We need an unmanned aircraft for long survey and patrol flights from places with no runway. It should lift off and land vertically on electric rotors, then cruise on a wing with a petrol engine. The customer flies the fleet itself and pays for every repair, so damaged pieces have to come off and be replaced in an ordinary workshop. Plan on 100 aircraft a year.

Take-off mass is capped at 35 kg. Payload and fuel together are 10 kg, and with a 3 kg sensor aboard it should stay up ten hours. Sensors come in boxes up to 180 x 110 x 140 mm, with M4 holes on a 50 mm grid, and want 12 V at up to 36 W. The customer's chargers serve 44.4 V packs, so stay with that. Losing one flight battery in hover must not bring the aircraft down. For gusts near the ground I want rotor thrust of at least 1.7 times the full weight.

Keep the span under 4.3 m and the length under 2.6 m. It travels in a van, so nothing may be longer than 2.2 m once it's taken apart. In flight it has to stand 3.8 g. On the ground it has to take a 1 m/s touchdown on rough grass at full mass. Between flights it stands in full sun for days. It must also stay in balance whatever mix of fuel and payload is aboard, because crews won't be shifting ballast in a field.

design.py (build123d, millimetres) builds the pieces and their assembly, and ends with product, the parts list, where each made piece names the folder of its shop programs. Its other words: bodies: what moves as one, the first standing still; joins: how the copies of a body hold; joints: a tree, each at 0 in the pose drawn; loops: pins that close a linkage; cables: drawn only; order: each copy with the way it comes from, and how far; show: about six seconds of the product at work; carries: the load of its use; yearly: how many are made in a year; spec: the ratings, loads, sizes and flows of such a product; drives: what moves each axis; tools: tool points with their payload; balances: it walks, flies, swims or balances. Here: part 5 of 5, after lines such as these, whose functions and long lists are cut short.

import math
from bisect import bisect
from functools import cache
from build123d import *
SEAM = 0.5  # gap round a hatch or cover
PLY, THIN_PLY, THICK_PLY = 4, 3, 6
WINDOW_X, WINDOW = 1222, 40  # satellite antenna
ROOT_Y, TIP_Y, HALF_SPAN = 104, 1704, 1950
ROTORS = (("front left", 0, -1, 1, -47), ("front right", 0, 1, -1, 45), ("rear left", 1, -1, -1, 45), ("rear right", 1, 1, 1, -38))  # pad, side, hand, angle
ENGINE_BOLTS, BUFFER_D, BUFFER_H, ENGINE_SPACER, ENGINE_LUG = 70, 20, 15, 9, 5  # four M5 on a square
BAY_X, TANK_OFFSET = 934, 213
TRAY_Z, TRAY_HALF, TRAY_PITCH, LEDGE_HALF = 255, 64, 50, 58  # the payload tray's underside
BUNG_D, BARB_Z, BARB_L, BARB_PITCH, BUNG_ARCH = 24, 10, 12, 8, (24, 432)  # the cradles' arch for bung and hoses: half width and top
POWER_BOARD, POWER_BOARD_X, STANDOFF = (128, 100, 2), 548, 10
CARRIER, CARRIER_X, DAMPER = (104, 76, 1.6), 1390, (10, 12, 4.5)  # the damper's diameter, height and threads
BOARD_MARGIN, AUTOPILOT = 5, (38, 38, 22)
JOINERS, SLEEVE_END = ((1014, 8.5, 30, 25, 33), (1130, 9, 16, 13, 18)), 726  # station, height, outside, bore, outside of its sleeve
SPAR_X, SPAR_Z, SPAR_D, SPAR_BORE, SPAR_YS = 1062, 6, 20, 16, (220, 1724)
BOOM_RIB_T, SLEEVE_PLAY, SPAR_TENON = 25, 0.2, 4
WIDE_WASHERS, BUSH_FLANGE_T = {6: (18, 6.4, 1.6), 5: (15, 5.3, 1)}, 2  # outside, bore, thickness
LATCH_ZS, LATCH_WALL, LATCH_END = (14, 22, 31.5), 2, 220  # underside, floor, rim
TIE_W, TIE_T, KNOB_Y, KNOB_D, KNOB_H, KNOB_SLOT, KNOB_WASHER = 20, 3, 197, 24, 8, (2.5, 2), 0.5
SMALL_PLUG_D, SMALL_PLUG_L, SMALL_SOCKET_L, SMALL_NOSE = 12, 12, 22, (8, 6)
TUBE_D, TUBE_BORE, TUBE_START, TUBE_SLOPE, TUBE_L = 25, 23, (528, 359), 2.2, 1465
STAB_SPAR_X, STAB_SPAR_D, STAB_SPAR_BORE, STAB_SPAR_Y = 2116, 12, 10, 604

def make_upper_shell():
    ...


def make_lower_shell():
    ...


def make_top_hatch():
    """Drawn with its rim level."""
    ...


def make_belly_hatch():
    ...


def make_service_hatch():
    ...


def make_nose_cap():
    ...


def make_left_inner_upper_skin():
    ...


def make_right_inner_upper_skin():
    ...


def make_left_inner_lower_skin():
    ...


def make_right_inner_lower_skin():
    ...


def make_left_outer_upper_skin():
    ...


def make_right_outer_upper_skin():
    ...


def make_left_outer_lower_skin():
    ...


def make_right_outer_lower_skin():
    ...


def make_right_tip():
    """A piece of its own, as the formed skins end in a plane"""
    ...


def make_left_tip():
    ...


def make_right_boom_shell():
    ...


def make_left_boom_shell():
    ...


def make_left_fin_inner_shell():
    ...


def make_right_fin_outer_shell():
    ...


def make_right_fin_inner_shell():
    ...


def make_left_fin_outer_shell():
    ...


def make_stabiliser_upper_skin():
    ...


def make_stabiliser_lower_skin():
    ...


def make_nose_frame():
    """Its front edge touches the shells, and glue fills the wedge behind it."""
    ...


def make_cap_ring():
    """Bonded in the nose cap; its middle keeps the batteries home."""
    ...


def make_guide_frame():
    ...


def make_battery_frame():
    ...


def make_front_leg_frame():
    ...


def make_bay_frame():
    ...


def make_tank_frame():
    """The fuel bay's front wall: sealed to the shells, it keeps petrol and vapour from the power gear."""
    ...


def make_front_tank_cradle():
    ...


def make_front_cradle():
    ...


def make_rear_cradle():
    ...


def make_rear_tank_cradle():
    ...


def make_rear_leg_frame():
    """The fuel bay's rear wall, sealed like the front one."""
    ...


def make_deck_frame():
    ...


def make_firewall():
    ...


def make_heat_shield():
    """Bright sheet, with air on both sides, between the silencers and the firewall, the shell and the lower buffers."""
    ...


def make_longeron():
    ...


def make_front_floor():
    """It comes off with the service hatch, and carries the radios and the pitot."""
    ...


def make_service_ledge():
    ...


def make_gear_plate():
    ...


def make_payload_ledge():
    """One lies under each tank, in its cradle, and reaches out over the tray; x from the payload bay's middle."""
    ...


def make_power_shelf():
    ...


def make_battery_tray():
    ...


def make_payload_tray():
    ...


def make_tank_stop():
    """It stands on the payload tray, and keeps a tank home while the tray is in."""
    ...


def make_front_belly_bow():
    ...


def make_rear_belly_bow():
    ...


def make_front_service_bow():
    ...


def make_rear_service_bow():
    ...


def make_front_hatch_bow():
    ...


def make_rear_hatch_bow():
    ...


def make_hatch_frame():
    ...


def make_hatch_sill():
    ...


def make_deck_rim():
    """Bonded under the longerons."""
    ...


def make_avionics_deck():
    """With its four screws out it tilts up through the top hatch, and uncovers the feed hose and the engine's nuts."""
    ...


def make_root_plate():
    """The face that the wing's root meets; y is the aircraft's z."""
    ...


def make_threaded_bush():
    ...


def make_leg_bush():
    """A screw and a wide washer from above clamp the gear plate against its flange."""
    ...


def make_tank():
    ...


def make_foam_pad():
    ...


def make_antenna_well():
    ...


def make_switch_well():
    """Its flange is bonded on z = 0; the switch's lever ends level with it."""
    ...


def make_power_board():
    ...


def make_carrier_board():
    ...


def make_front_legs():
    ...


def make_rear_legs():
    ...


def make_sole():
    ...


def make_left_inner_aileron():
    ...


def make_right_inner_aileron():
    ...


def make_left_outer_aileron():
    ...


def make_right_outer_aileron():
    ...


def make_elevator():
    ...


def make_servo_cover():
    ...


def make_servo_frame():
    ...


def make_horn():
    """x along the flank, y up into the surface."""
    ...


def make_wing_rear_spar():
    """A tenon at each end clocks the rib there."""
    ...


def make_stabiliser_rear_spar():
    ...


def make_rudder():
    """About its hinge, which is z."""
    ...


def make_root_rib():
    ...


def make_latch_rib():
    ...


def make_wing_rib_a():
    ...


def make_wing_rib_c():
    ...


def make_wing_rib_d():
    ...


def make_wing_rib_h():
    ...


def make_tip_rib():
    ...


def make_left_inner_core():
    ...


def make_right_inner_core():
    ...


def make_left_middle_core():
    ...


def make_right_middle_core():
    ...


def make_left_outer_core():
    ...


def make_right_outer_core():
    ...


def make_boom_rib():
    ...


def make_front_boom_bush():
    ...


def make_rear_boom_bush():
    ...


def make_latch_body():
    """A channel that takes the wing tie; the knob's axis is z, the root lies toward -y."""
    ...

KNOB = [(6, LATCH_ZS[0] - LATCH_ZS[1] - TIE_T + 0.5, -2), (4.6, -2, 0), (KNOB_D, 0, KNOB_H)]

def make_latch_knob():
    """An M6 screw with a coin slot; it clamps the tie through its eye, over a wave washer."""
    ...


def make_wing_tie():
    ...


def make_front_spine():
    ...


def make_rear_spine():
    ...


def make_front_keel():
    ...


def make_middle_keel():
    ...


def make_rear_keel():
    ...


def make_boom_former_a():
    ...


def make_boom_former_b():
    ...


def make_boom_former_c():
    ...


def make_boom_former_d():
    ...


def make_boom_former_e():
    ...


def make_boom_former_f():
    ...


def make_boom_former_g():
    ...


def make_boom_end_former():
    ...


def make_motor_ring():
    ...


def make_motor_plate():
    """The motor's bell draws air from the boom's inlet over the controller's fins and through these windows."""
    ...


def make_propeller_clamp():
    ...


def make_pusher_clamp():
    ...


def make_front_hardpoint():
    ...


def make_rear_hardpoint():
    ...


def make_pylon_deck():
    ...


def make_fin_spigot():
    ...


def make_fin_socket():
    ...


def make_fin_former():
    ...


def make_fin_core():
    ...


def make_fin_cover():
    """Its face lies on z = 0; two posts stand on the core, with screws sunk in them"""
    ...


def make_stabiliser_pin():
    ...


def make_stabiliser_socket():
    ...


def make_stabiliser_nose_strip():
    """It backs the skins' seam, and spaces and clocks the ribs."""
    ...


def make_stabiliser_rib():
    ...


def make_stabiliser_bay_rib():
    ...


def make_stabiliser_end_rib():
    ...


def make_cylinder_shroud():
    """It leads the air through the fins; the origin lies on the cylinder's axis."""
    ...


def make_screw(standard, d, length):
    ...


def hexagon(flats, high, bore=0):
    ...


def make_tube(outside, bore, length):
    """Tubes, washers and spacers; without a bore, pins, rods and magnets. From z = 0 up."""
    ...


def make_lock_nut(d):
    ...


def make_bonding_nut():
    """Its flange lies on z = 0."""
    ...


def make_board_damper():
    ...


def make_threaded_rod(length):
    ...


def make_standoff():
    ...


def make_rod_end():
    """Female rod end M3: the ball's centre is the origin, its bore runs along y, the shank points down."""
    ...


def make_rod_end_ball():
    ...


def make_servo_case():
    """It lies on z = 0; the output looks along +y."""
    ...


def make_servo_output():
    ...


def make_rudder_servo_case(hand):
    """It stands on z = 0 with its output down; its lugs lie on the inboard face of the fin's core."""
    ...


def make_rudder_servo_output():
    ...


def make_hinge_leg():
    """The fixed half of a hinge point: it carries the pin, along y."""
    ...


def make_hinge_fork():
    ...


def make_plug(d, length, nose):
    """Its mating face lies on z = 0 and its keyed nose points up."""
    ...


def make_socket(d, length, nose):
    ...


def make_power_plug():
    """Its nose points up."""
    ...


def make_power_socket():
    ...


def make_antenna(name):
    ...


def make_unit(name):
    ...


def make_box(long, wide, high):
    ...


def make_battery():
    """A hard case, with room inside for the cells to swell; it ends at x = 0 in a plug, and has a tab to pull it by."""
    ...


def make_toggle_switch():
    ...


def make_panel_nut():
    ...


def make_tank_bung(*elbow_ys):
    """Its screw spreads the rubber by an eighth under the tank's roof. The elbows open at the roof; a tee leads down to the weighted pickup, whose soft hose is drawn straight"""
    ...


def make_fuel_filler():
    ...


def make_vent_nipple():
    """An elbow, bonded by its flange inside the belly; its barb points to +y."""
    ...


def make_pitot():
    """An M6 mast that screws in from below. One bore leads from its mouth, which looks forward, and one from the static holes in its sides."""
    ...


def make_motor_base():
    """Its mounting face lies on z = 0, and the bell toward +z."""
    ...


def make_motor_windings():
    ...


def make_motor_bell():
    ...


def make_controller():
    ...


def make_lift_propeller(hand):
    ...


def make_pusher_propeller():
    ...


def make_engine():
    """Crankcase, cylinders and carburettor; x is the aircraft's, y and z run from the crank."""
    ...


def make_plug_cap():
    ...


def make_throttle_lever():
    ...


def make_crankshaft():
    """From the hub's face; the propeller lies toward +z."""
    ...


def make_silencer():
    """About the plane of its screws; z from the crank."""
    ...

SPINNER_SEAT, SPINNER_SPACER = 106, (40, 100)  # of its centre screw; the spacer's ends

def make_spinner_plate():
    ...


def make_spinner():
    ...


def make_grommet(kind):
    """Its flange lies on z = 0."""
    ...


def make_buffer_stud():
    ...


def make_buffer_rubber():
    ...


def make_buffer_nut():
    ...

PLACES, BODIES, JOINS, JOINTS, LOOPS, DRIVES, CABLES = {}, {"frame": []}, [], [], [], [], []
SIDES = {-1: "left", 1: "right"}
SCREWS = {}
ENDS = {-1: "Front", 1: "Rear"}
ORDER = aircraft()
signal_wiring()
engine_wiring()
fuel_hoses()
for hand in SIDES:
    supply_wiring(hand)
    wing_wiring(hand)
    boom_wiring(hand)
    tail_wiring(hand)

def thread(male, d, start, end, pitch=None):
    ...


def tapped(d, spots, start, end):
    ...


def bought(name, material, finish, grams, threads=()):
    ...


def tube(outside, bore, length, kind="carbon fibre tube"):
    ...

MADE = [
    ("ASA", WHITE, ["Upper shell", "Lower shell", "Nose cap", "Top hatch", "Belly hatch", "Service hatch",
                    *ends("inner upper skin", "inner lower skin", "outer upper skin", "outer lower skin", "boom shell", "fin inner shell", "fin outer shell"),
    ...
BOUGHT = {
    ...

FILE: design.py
    "Power plug": bought("keyed plug, 2 x 200 A and 12 pins 7.5 A", "PA6-GF30", "yellow plastic", 30),
    "Power socket": bought("keyed socket, 2 x 200 A and 12 pins 7.5 A", "PA6-GF30", "yellow plastic", 25),
    "Signal plug": bought("keyed plug, 6 pins 5 A", "PA6-GF30", "black plastic", 3),
    "Signal socket": bought("keyed socket, 6 pins 5 A", "PA6-GF30", "black plastic", 4),
    "Tank bung": bought("expanding tank bung 24 with two elbows, a tee and a felt filter pickup", "rubber NBR", "black rubber", 26),
    "Front tank bung": bought("expanding tank bung 24 with an elbow, a tee and a felt filter pickup", "rubber NBR", "black rubber", 25),
    "Fuel filler": bought("self-closing fuel filler valve", "aluminium", "aluminium", 8),
    "Standoff": bought("hexagon standoff M3 x 10, female-female", "brass", "brass", 1.7, tapped(3, [(0, 0)], 0, STANDOFF)),
    "Board damper": bought("rubber buffer mount 10 x 12 M3, two tapped holes", "rubber CR", "black rubber", 2,
                           [*tapped(3, [(0, 0)], 0, DAMPER[2]), *tapped(3, [(0, 0)], DAMPER[1], DAMPER[1] - DAMPER[2])]),
    "Wing spar": tube(SPAR_D, SPAR_BORE, SPAR_YS[1] - SPAR_YS[0]),
    "Boom tube": tube(TUBE_D, TUBE_BORE, TUBE_L),
    "Stabiliser spar": tube(STAB_SPAR_D, STAB_SPAR_BORE, 2 * STAB_SPAR_Y),
    "Magnet": {"bought": "MAGNET 10x3"},
    "Nut M3": {"bought": "ISO4032 M3"},
    "Wave washer M6": {"bought": "DIN137 M6"},
    **{f"Dowel {size}": {"bought": f"ISO2338 {size}"} for size in ("4x12", "5x40")},
    **{f"Threaded rod {size}": {"bought": f"ROD {size}"} for size in ("M3x30", "M3x90")},
    **{f"Washer {size}": {"bought": f"ISO7089 {size}"} for size in ("M3", "M5")},
    **{f"Lock nut {size}": {"bought": f"ISO10511 {size}"} for size in ("M3", "M5")},
    **SCREWS,
}
TUBES = {}  # outside, bore, length
for end, (_, _, outside, bore, sleeve) in zip(ENDS.values(), JOINERS):
    TUBES |= {f"{end} joiner": (outside, bore, 2 * (SLEEVE_END - SEAM)), f"{end} centre sleeve": (sleeve, outside + SLEEVE_PLAY, 2 * (ROOT_Y - SEAM)), f"{end} wing sleeve": (sleeve, outside + SLEEVE_PLAY, SLEEVE_END - ROOT_Y)}
BOUGHT |= {name: tube(*sizes, "braided carbon fibre tube") if "sleeve" in name else tube(*sizes) for name, sizes in TUBES.items()}
PIECES = {name: {"folder": name.lower().replace(" ", "_"), "material": material, "finish": finish} for material, finish, names in MADE for name in names} | BOUGHT
PIECES["Latch knob"]["threads"] = [thread(True, 6, (0, 0, KNOB[0][1]), (0, 0, KNOB[0][2]))]
PIECES["Latch body"]["threads"] = tapped(6, [(0, 0)], LATCH_ZS[1] - LATCH_ZS[0], 0)

if __name__ == "__main__":
    assembly = Compound(children=[
        *[at * make_upper_shell() for at in PLACES["Upper shell"]],  # Upper shell
        *[at * make_lower_shell() for at in PLACES["Lower shell"]],  # Lower shell
        *[at * make_nose_cap() for at in PLACES["Nose cap"]],  # Nose cap
        *[at * make_top_hatch() for at in PLACES["Top hatch"]],  # Top hatch
        *[at * make_belly_hatch() for at in PLACES["Belly hatch"]],  # Belly hatch
        *[at * make_service_hatch() for at in PLACES["Service hatch"]],  # Service hatch
        *[at * make_left_inner_upper_skin() for at in PLACES["Left inner upper skin"]],  # Left inner upper skin
        *[at * make_right_inner_upper_skin() for at in PLACES["Right inner upper skin"]],  # Right inner upper skin
        *[at * make_left_inner_lower_skin() for at in PLACES["Left inner lower skin"]],  # Left inner lower skin
        *[at * make_right_inner_lower_skin() for at in PLACES["Right inner lower skin"]],  # Right inner lower skin
        *[at * make_left_outer_upper_skin() for at in PLACES["Left outer upper skin"]],  # Left outer upper skin
        *[at * make_right_outer_upper_skin() for at in PLACES["Right outer upper skin"]],  # Right outer upper skin
        *[at * make_left_outer_lower_skin() for at in PLACES["Left outer lower skin"]],  # Left outer lower skin
        *[at * make_right_outer_lower_skin() for at in PLACES["Right outer lower skin"]],  # Right outer lower skin
        *[at * make_left_boom_shell() for at in PLACES["Left boom shell"]],  # Left boom shell
        *[at * make_right_boom_shell() for at in PLACES["Right boom shell"]],  # Right boom shell
        *[at * make_left_fin_inner_shell() for at in PLACES["Left fin inner shell"]],  # Left fin inner shell
        *[at * make_right_fin_inner_shell() for at in PLACES["Right fin inner shell"]],  # Right fin inner shell
        *[at * make_left_fin_outer_shell() for at in PLACES["Left fin outer shell"]],  # Left fin outer shell
        *[at * make_right_fin_outer_shell() for at in PLACES["Right fin outer shell"]],  # Right fin outer shell
        *[at * make_stabiliser_upper_skin() for at in PLACES["Stabiliser upper skin"]],  # Stabiliser upper skin
        *[at * make_stabiliser_lower_skin() for at in PLACES["Stabiliser lower skin"]],  # Stabiliser lower skin
        *[at * make_rudder() for at in PLACES["Rudder"]],  # Rudder
        *[at * make_fin_cover() for at in PLACES["Fin cover"]],  # Fin cover
        *[at * make_left_tip() for at in PLACES["Left tip"]],  # Left tip
        *[at * make_right_tip() for at in PLACES["Right tip"]],  # Right tip
        *[at * make_antenna_well() for at in PLACES["Antenna well"]],  # Antenna well
        *[at * make_switch_well() for at in PLACES["Switch well"]],  # Switch well
        *[at * make_left_inner_aileron() for at in PLACES["Left inner aileron"]],  # Left inner aileron
        *[at * make_right_inner_aileron() for at in PLACES["Right inner aileron"]],  # Right inner aileron
        *[at * make_left_outer_aileron() for at in PLACES["Left outer aileron"]],  # Left outer aileron
        *[at * make_right_outer_aileron() for at in PLACES["Right outer aileron"]],  # Right outer aileron
        *[at * make_elevator() for at in PLACES["Elevator"]],  # Elevator
        *[at * make_nose_frame() for at in PLACES["Nose frame"]],  # Nose frame
        *[at * make_cap_ring() for at in PLACES["Cap ring"]],  # Cap ring
        *[at * make_guide_frame() for at in PLACES["Guide frame"]],  # Guide frame
        *[at * make_battery_frame() for at in PLACES["Battery frame"]],  # Battery frame
        *[at * make_bay_frame() for at in PLACES["Bay frame"]],  # Bay frame
        *[at * make_tank_frame() for at in PLACES["Tank frame"]],  # Tank frame
        *[at * make_deck_frame() for at in PLACES["Deck frame"]],  # Deck frame
        *[at * make_longeron() for at in PLACES["Longeron"]],  # Longeron
        *[at * make_front_floor() for at in PLACES["Front floor"]],  # Front floor
        *[at * make_service_ledge() for at in PLACES["Service ledge"]],  # Service ledge
        *[at * make_gear_plate() for at in PLACES["Gear plate"]],  # Gear plate
        *[at * make_payload_ledge() for at in PLACES["Payload ledge"]],  # Payload ledge
        *[at * make_front_leg_frame() for at in PLACES["Front leg frame"]],  # Front leg frame
        *[at * make_rear_leg_frame() for at in PLACES["Rear leg frame"]],  # Rear leg frame
        *[at * make_front_cradle() for at in PLACES["Front cradle"]],  # Front cradle
        *[at * make_rear_cradle() for at in PLACES["Rear cradle"]],  # Rear cradle
        *[at * make_front_tank_cradle() for at in PLACES["Front tank cradle"]],  # Front tank cradle
        *[at * make_rear_tank_cradle() for at in PLACES["Rear tank cradle"]],  # Rear tank cradle
        *[at * make_front_belly_bow() for at in PLACES["Front belly bow"]],  # Front belly bow
        *[at * make_rear_belly_bow() for at in PLACES["Rear belly bow"]],  # Rear belly bow
        *[at * make_front_service_bow() for at in PLACES["Front service bow"]],  # Front service bow
        *[at * make_rear_service_bow() for at in PLACES["Rear service bow"]],  # Rear service bow
        *[at * make_front_hatch_bow() for at in PLACES["Front hatch bow"]],  # Front hatch bow
        *[at * make_rear_hatch_bow() for at in PLACES["Rear hatch bow"]],  # Rear hatch bow
        *[at * make_power_shelf() for at in PLACES["Power shelf"]],  # Power shelf
        *[at * make_battery_tray() for at in PLACES["Battery tray"]],  # Battery tray
        *[at * make_payload_tray() for at in PLACES["Payload tray"]],  # Payload tray
        *[at * make_tank_stop() for at in PLACES["Tank stop"]],  # Tank stop
        *[at * make_hatch_frame() for at in PLACES["Hatch frame"]],  # Hatch frame
        *[at * make_hatch_sill() for at in PLACES["Hatch sill"]],  # Hatch sill
        *[at * make_deck_rim() for at in PLACES["Deck rim"]],  # Deck rim
        *[at * make_avionics_deck() for at in PLACES["Avionics deck"]],  # Avionics deck
        *[at * make_root_plate() for at in PLACES["Root plate"]],  # Root plate
        *[at * make_root_rib() for at in PLACES["Root rib"]],  # Root rib
        *[at * make_latch_rib() for at in PLACES["Latch rib"]],  # Latch rib
        *[at * make_wing_rib_a() for at in PLACES["Wing rib A"]],  # Wing rib A
        *[at * make_wing_rib_c() for at in PLACES["Wing rib C"]],  # Wing rib C
        *[at * make_wing_rib_d() for at in PLACES["Wing rib D"]],  # Wing rib D
        *[at * make_wing_rib_h() for at in PLACES["Wing rib H"]],  # Wing rib H
        *[at * make_tip_rib() for at in PLACES["Tip rib"]],  # Tip rib
        *[at * make_left_inner_core() for at in PLACES["Left inner core"]],  # Left inner core
        *[at * make_right_inner_core() for at in PLACES["Right inner core"]],  # Right inner core
        *[at * make_left_middle_core() for at in PLACES["Left middle core"]],  # Left middle core
        *[at * make_right_middle_core() for at in PLACES["Right middle core"]],  # Right middle core
        *[at * make_left_outer_core() for at in PLACES["Left outer core"]],  # Left outer core
        *[at * make_right_outer_core() for at in PLACES["Right outer core"]],  # Right outer core
        *[at * make_boom_rib() for at in PLACES["Boom rib"]],  # Boom rib
        *[at * make_wing_rear_spar() for at in PLACES["Wing rear spar"]],  # Wing rear spar
        *[at * make_servo_frame() for at in PLACES["Servo frame"]],  # Servo frame
        *[at * make_boom_former_a() for at in PLACES["Boom former A"]],  # Boom former A
        *[at * make_boom_former_b() for at in PLACES["Boom former B"]],  # Boom former B
        *[at * make_boom_former_c() for at in PLACES["Boom former C"]],  # Boom former C
        *[at * make_boom_former_d() for at in PLACES["Boom former D"]],  # Boom former D
        *[at * make_boom_former_e() for at in PLACES["Boom former E"]],  # Boom former E
        *[at * make_boom_former_f() for at in PLACES["Boom former F"]],  # Boom former F
        *[at * make_boom_former_g() for at in PLACES["Boom former G"]],  # Boom former G
        *[at * make_boom_end_former() for at in PLACES["Boom end former"]],  # Boom end former
        *[at * make_front_spine() for at in PLACES["Front spine"]],  # Front spine
        *[at * make_rear_spine() for at in PLACES["Rear spine"]],  # Rear spine
        *[at * make_front_keel() for at in PLACES["Front keel"]],  # Front keel
        *[at * make_middle_keel() for at in PLACES["Middle keel"]],  # Middle keel
        *[at * make_rear_keel() for at in PLACES["Rear keel"]],  # Rear keel
        *[at * make_pylon_deck() for at in PLACES["Pylon deck"]],  # Pylon deck
        *[at * make_fin_former() for at in PLACES["Fin former"]],  # Fin former
        *[at * make_fin_core() for at in PLACES["Fin core"]],  # Fin core
        *[at * make_stabiliser_rib() for at in PLACES["Stabiliser rib"]],  # Stabiliser rib
        *[at * make_stabiliser_bay_rib() for at in PLACES["Stabiliser bay rib"]],  # Stabiliser bay rib
        *[at * make_stabiliser_end_rib() for at in PLACES["Stabiliser end rib"]],  # Stabiliser end rib
        *[at * make_stabiliser_rear_spar() for at in PLACES["Stabiliser rear spar"]],  # Stabiliser rear spar
        *[at * make_stabiliser_nose_strip() for at in PLACES["Stabiliser nose strip"]],  # Stabiliser nose strip
        *[at * make_firewall() for at in PLACES["Firewall"]],  # Firewall
        *[at * make_threaded_bush() for at in PLACES["Threaded bush"]],  # Threaded bush
        *[at * make_leg_bush() for at in PLACES["Leg bush"]],  # Leg bush
        *[at * make_front_boom_bush() for at in PLACES["Front boom bush"]],  # Front boom bush
        *[at * make_rear_boom_bush() for at in PLACES["Rear boom bush"]],  # Rear boom bush

        *[at * make_front_hardpoint() for at in PLACES["Front hardpoint"]],  # Front hardpoint
        *[at * make_rear_hardpoint() for at in PLACES["Rear hardpoint"]],  # Rear hardpoint
        *[at * make_motor_ring() for at in PLACES["Motor ring"]],  # Motor ring
        *[at * make_wing_tie() for at in PLACES["Wing tie"]],  # Wing tie
        *[at * make_fin_spigot() for at in PLACES["Fin spigot"]],  # Fin spigot
        *[at * make_fin_socket() for at in PLACES["Fin socket"]],  # Fin socket
        *[at * make_stabiliser_socket() for at in PLACES["Stabiliser socket"]],  # Stabiliser socket
        *[at * make_horn() for at in PLACES["Horn"]],  # Horn
        *[at * make_pusher_clamp() for at in PLACES["Pusher clamp"]],  # Pusher clamp
        *[at * make_servo_cover() for at in PLACES["Servo cover"]],  # Servo cover
        *[at * make_motor_plate() for at in PLACES["Motor plate"]],  # Motor plate
        *[at * make_latch_body() for at in PLACES["Latch body"]],  # Latch body
        *[at * make_propeller_clamp() for at in PLACES["Propeller clamp"]],  # Propeller clamp
        *[at * make_front_legs() for at in PLACES["Front legs"]],  # Front legs
        *[at * make_rear_legs() for at in PLACES["Rear legs"]],  # Rear legs
        *[at * make_stabiliser_pin() for at in PLACES["Stabiliser pin"]],  # Stabiliser pin
        *[at * make_latch_knob() for at in PLACES["Latch knob"]],  # Latch knob
        *[at * make_cylinder_shroud() for at in PLACES["Cylinder shroud"]],  # Cylinder shroud
        *[at * make_heat_shield() for at in PLACES["Heat shield"]],  # Heat shield
        *[at * make_tank() for at in PLACES["Tank"]],  # Tank
        *[at * make_foam_pad() for at in PLACES["Foam pad"]],  # Foam pad
        *[at * make_sole() for at in PLACES["Sole"]],  # Sole
        *[at * make_power_board() for at in PLACES["Power board"]],  # Power board
        *[at * make_carrier_board() for at in PLACES["Carrier board"]],  # Carrier board
        *[at * make_motor_base() for at in PLACES["Motor base"]],  # Motor base
        *[at * make_motor_windings() for at in PLACES["Motor windings"]],  # Motor windings
        *[at * make_motor_bell() for at in PLACES["Motor bell"]],  # Motor bell
        *[at * make_controller() for at in PLACES["Speed controller"]],  # Speed controller
        *[at * make_lift_propeller(1) for at in PLACES["Anticlockwise propeller"]],  # Anticlockwise propeller
        *[at * make_lift_propeller(-1) for at in PLACES["Clockwise propeller"]],  # Clockwise propeller
        *[at * make_pusher_propeller() for at in PLACES["Pusher propeller"]],  # Pusher propeller
        *[at * make_engine() for at in PLACES["Engine"]],  # Engine
        *[at * make_crankshaft() for at in PLACES["Crankshaft"]],  # Crankshaft
        *[at * make_throttle_lever() for at in PLACES["Throttle lever"]],  # Throttle lever
        *[at * make_plug_cap() for at in PLACES["Plug cap"]],  # Plug cap
        *[at * make_silencer() for at in PLACES["Silencer"]],  # Silencer
        *[at * make_spinner() for at in PLACES["Spinner"]],  # Spinner
        *[at * make_spinner_plate() for at in PLACES["Spinner plate"]],  # Spinner plate
        *[at * make_tube(12, 5.3, ENGINE_SPACER) for at in PLACES["Engine spacer"]],  # Engine spacer
        *[at * make_tube(10, 5.3, SPINNER_SPACER[1] - SPINNER_SPACER[0]) for at in PLACES["Spinner spacer"]],  # Spinner spacer
        *[at * make_grommet("Grommet") for at in PLACES["Grommet"]],  # Grommet
        *[at * make_grommet("Split grommet") for at in PLACES["Split grommet"]],  # Split grommet
        *[at * make_grommet("Harness grommet") for at in PLACES["Harness grommet"]],  # Harness grommet
        *[at * make_bonding_nut() for at in PLACES["Bonding nut"]],  # Bonding nut
        *[at * make_vent_nipple() for at in PLACES["Vent nipple"]],  # Vent nipple
        *[at * make_buffer_stud() for at in PLACES["Engine buffer stud"]],  # Engine buffer stud
        *[at * make_buffer_rubber() for at in PLACES["Engine buffer rubber"]],  # Engine buffer rubber
        *[at * make_buffer_nut() for at in PLACES["Engine buffer nut"]],  # Engine buffer nut
        *[at * make_servo_case() for at in PLACES["Servo"]],  # Servo
        *[at * make_servo_output() for at in PLACES["Servo output"]],  # Servo output
        *[at * make_rudder_servo_case(1) for at in PLACES["Rudder servo"]],  # Rudder servo
        *[at * make_rudder_servo_case(-1) for at in PLACES["Mirrored rudder servo"]],  # Mirrored rudder servo
        *[at * make_rudder_servo_output() for at in PLACES["Rudder servo output"]],  # Rudder servo output
        *[at * make_rod_end() for at in PLACES["Rod end"]],  # Rod end
        *[at * make_rod_end_ball() for at in PLACES["Rod end ball"]],  # Rod end ball
        *[at * make_hinge_leg() for at in PLACES["Hinge leg"]],  # Hinge leg
        *[at * make_hinge_fork() for at in PLACES["Hinge fork"]],  # Hinge fork
        *[at * make_battery() for at in PLACES["Battery"]],  # Battery
        *[at * make_unit("Backup battery") for at in PLACES["Backup battery"]],  # Backup battery
        *[at * make_unit("Fuse") for at in PLACES["Fuse"]],  # Fuse
        *[at * make_unit("Power switch") for at in PLACES["Power switch"]],  # Power switch
        *[at * make_unit("Servo regulator") for at in PLACES["Servo regulator"]],  # Servo regulator
        *[at * make_unit("Ignition supply") for at in PLACES["Ignition supply"]],  # Ignition supply
        *[at * make_antenna("Radio antenna") for at in PLACES["Radio antenna"]],  # Radio antenna
        *[at * make_antenna("Receiver antenna") for at in PLACES["Receiver antenna"]],  # Receiver antenna
        *[at * make_box(*AUTOPILOT) for at in PLACES["Autopilot"]],  # Autopilot
        *[at * make_box(WINDOW - 4, WINDOW - 4, 6) for at in PLACES["Satellite receiver"]],  # Satellite receiver
        *[at * make_unit("Radio") for at in PLACES["Radio"]],  # Radio
        *[at * make_unit("Receiver") for at in PLACES["Receiver"]],  # Receiver
        *[at * make_unit("Ignition unit") for at in PLACES["Ignition unit"]],  # Ignition unit
        *[at * make_unit("Airspeed sensor") for at in PLACES["Airspeed sensor"]],  # Airspeed sensor
        *[at * make_pitot() for at in PLACES["Pitot tube"]],  # Pitot tube
        *[at * make_toggle_switch() for at in PLACES["Toggle switch"]],  # Toggle switch
        *[at * make_panel_nut() for at in PLACES["Panel nut"]],  # Panel nut
        *[at * make_power_plug() for at in PLACES["Power plug"]],  # Power plug
        *[at * make_power_socket() for at in PLACES["Power socket"]],  # Power socket
        *[at * make_plug(SMALL_PLUG_D, SMALL_PLUG_L, SMALL_NOSE) for at in PLACES["Signal plug"]],  # Signal plug
        *[at * make_socket(SMALL_PLUG_D, SMALL_SOCKET_L, SMALL_NOSE) for at in PLACES["Signal socket"]],  # Signal socket
        *[at * make_tank_bung(-BARB_PITCH, BARB_PITCH) for at in PLACES["Tank bung"]],  # Tank bung
        *[at * make_tank_bung(BARB_PITCH) for at in PLACES["Front tank bung"]],  # Front tank bung
        *[at * make_fuel_filler() for at in PLACES["Fuel filler"]],  # Fuel filler
        *[at * make_standoff() for at in PLACES["Standoff"]],  # Standoff
        *[at * make_board_damper() for at in PLACES["Board damper"]],  # Board damper
        *[at * make_tube(SPAR_D, SPAR_BORE, SPAR_YS[1] - SPAR_YS[0]) for at in PLACES["Wing spar"]],  # Wing spar
        *[at * make_tube(TUBE_D, TUBE_BORE, TUBE_L) for at in PLACES["Boom tube"]],  # Boom tube
        *[at * make_tube(STAB_SPAR_D, STAB_SPAR_BORE, 2 * STAB_SPAR_Y) for at in PLACES["Stabiliser spar"]],  # Stabiliser spar
        *[at * make_tube(10, 0, 3) for at in PLACES["Magnet"]],  # Magnet
        *[at * hexagon(5.5, 2.4, 3) for at in PLACES["Nut M3"]],  # Nut M3
        *[at * make_tube(12, 6.4, KNOB_WASHER) for at in PLACES["Wave washer M6"]],  # Wave washer M6
        *[at * make_tube(4, 0, 12) for at in PLACES["Dowel 4x12"]],  # Dowel 4x12
        *[at * make_tube(5, 0, 40) for at in PLACES["Dowel 5x40"]],  # Dowel 5x40
        *[at * make_threaded_rod(30) for at in PLACES["Threaded rod M3x30"]],  # Threaded rod M3x30
        *[at * make_threaded_rod(90) for at in PLACES["Threaded rod M3x90"]],  # Threaded rod M3x90
        *[at * make_tube(7, 3.2, 0.5) for at in PLACES["Washer M3"]],  # Washer M3
        *[at * make_tube(10, 5.3, 1) for at in PLACES["Washer M5"]],  # Washer M5
        *[at * make_tube(*WIDE_WASHERS[5]) for at in PLACES["Wide washer M5"]],  # Wide washer M5
        *[at * make_tube(*WIDE_WASHERS[6]) for at in PLACES["Wide washer M6"]],  # Wide washer M6
        *[at * make_lock_nut(3) for at in PLACES["Lock nut M3"]],  # Lock nut M3
        *[at * make_lock_nut(5) for at in PLACES["Lock nut M5"]],  # Lock nut M5
        *[at * make_screw("ISO7380", 3, 6) for at in PLACES["Button screw M3x6"]],  # Button screw M3x6
        *[at * make_screw("ISO7380", 3, 8) for at in PLACES["Button screw M3x8"]],  # Button screw M3x8
        *[at * make_screw("ISO7380", 3, 5) for at in PLACES["Button screw M3x5"]],  # Button screw M3x5
        *[at * make_screw("ISO4762", 3, 10) for at in PLACES["Cap screw M3x10"]],  # Cap screw M3x10
        *[at * make_screw("ISO7380", 6, 10) for at in PLACES["Button screw M6x10"]],  # Button screw M6x10
        *[at * make_screw("ISO7380", 6, 16) for at in PLACES["Button screw M6x16"]],  # Button screw M6x16
        *[at * make_screw("ISO4762", 5, 20) for at in PLACES["Cap screw M5x20"]],  # Cap screw M5x20
        *[at * make_screw("ISO4762", 4, 60) for at in PLACES["Cap screw M4x60"]],  # Cap screw M4x60
        *[at * make_screw("ISO4762", 5, 45) for at in PLACES["Cap screw M5x45"]],  # Cap screw M5x45
        *[at * make_screw("ISO4762", 5, 80) for at in PLACES["Cap screw M5x80"]],  # Cap screw M5x80
        *[at * make_screw("ISO4762", 3, 14) for at in PLACES["Cap screw M3x14"]],  # Cap screw M3x14
        *[at * make_screw("ISO7380", 4, 8) for at in PLACES["Button screw M4x8"]],  # Button screw M4x8
        *[at * make_screw("ISO4762", 6, 40) for at in PLACES["Cap screw M6x40"]],  # Cap screw M6x40
        *[at * make_screw("ISO4762", 5, 30) for at in PLACES["Cap screw M5x30"]],  # Cap screw M5x30
        *[at * make_screw("TAPPING", 2.2, 9.5) for at in PLACES["Tapping screw 2.2x9.5"]],  # Tapping screw 2.2x9.5
        *[at * make_screw("ISO4762", 3, 8) for at in PLACES["Cap screw M3x8"]],  # Cap screw M3x8
        *[at * make_screw("ISO4762", 4, 16) for at in PLACES["Cap screw M4x16"]],  # Cap screw M4x16
        *[at * make_screw("ISO4762", 3, 18) for at in PLACES["Cap screw M3x18"]],  # Cap screw M3x18
        *[at * make_screw("ISO4762", 4, 12) for at in PLACES["Cap screw M4x12"]],  # Cap screw M4x12
        *[at * make_tube(*TUBES["Front joiner"]) for at in PLACES["Front joiner"]],  # Front joiner
        *[at * make_tube(*TUBES["Front centre sleeve"]) for at in PLACES["Front centre sleeve"]],  # Front centre sleeve
        *[at * make_tube(*TUBES["Front wing sleeve"]) for at in PLACES["Front wing sleeve"]],  # Front wing sleeve
        *[at * make_tube(*TUBES["Rear joiner"]) for at in PLACES["Rear joiner"]],  # Rear joiner
        *[at * make_tube(*TUBES["Rear centre sleeve"]) for at in PLACES["Rear centre sleeve"]],  # Rear centre sleeve
        *[at * make_tube(*TUBES["Rear wing sleeve"]) for at in PLACES["Rear wing sleeve"]],  # Rear wing sleeve
    ])

SURFACES = {"left inner aileron": 1, "left outer aileron": 1, "right inner aileron": -1, "right outer aileron": -1}


def flying(turns, pusher, roll=0, pitch=0, yaw=0, throttle=0):
    return ({f"{name} rotor": 360 * turns * hand for name, _, _, hand, _ in ROTORS} | {name: roll * sense for name, sense in SURFACES.items()}
            | {f"{side} {name}": angle for side in SIDES.values() for name, angle in (("elevator", pitch), ("rudder", yaw))} | {"pusher": 360 * pusher, "throttle": throttle})


product = {
    "name": "Twin-boom hybrid VTOL aircraft",
    "yearly": 100,
    "pieces": PIECES,
    "bodies": BODIES,
    # Screws into metal are set with thread glue, and those that are undone in the field carry a nylon patch; neither is listed
    # Skins and shells are bonded to frames, ribs and cores with an adhesive that stays tough and yields as they swell with heat
    "joins": JOINS,
    "joints": JOINTS,
    "loops": LOOPS,
    "drives": DRIVES,
    # The rated 10 kg are payload and fuel together: full tanks take 7.4 kg of it
    "tools": [{"on": "Payload tray-1", "at": [BAY_X, 0, TRAY_Z + THICK_PLY], "payload_kg": 10}],
    "carries": [{"on": ["Payload tray-1"], "newtons": 100}],
    "balances": True,
    # 44.4 V, 120 A in hover and 315 A at the motors' peak: two 12-cell packs in parallel, each through its own 200 A plug, 175 A fuse and 200 A power switch (158 A at the peak) to the power board.
    # From there 158 A a side through the 200 A root and pylon plugs, 79 A to each speed controller, and 88 A in the three phases to each lift motor. One pack alone bears the hover.
    # 7.4 V 15 A, 30 A peak, twice: a fused servo regulator for each side feeds its ailerons, elevator and rudder, 10 A at stall, over three pairs of pins; the right one the throttle too, 3 A.
    # 7.4 V 2 A: fused converter on the power board, for the carrier board alone; the 6.6 V backup battery, behind a fuse and a diode, stands in for it and is unplugged after flight.
    # 5 V 2 A: converter on the carrier board; autopilot, satellite receiver with compass, airspeed sensor, radio and pilot's receiver, 1.5 A. 12 V 3 A: fused, on the power board, to the payload's socket.
    # 7.4 V 2 A, isolated: the fused ignition supply feeds the ignition unit, 0.8 A; the autopilot enables it and reads the engine's speed through light. The timing sensor leads to the ignition unit.
    # Signals: the carrier board's wing headers reach the controllers and the aileron, elevator and rudder servos through the wing, boom and fin plugs; its switch headers read each pack's current.
    # Stop: the arming switch opens both power switches, which cuts motors, servos and ignition; the ignition switch lies between the ignition's supply and its unit.
    # Of the packs' 622 Wh a minute's take-off and a minute's landing take 180, and ten hours' cruise at 28 W take 280; with the payload's full 36 W they last four and a half hours.
    # Fuel: the pickups are joined, and lead to the carburettor's pump and to the one valve, so that both tanks fill together and level out. The front tank's roof leads to the rear tank's, and that forward to the vent in the belly.
    # The grommets of the fuel bay's walls are filled with sealant round their leads.
    "cables": CABLES,
    "order": ORDER,
    "show": [{"move": flying(4, 1, throttle=-30), "seconds": 1.5, "steady": True},
             {"move": flying(8, 5, pitch=-20, throttle=35), "seconds": 1.5, "steady": True},
             {"move": flying(8, 9, roll=20, pitch=-10, yaw=20, throttle=15), "seconds": 1.2, "steady": True},
             {"move": flying(8, 13, roll=-20, pitch=15, yaw=-20, throttle=15), "seconds": 1.2, "steady": True},
             {"move": flying(11, 14), "seconds": 1.1, "steady": True}],
    "spec": {"grams": 23800, "size": [2360, 3900, None], "volts": 44.4},
}
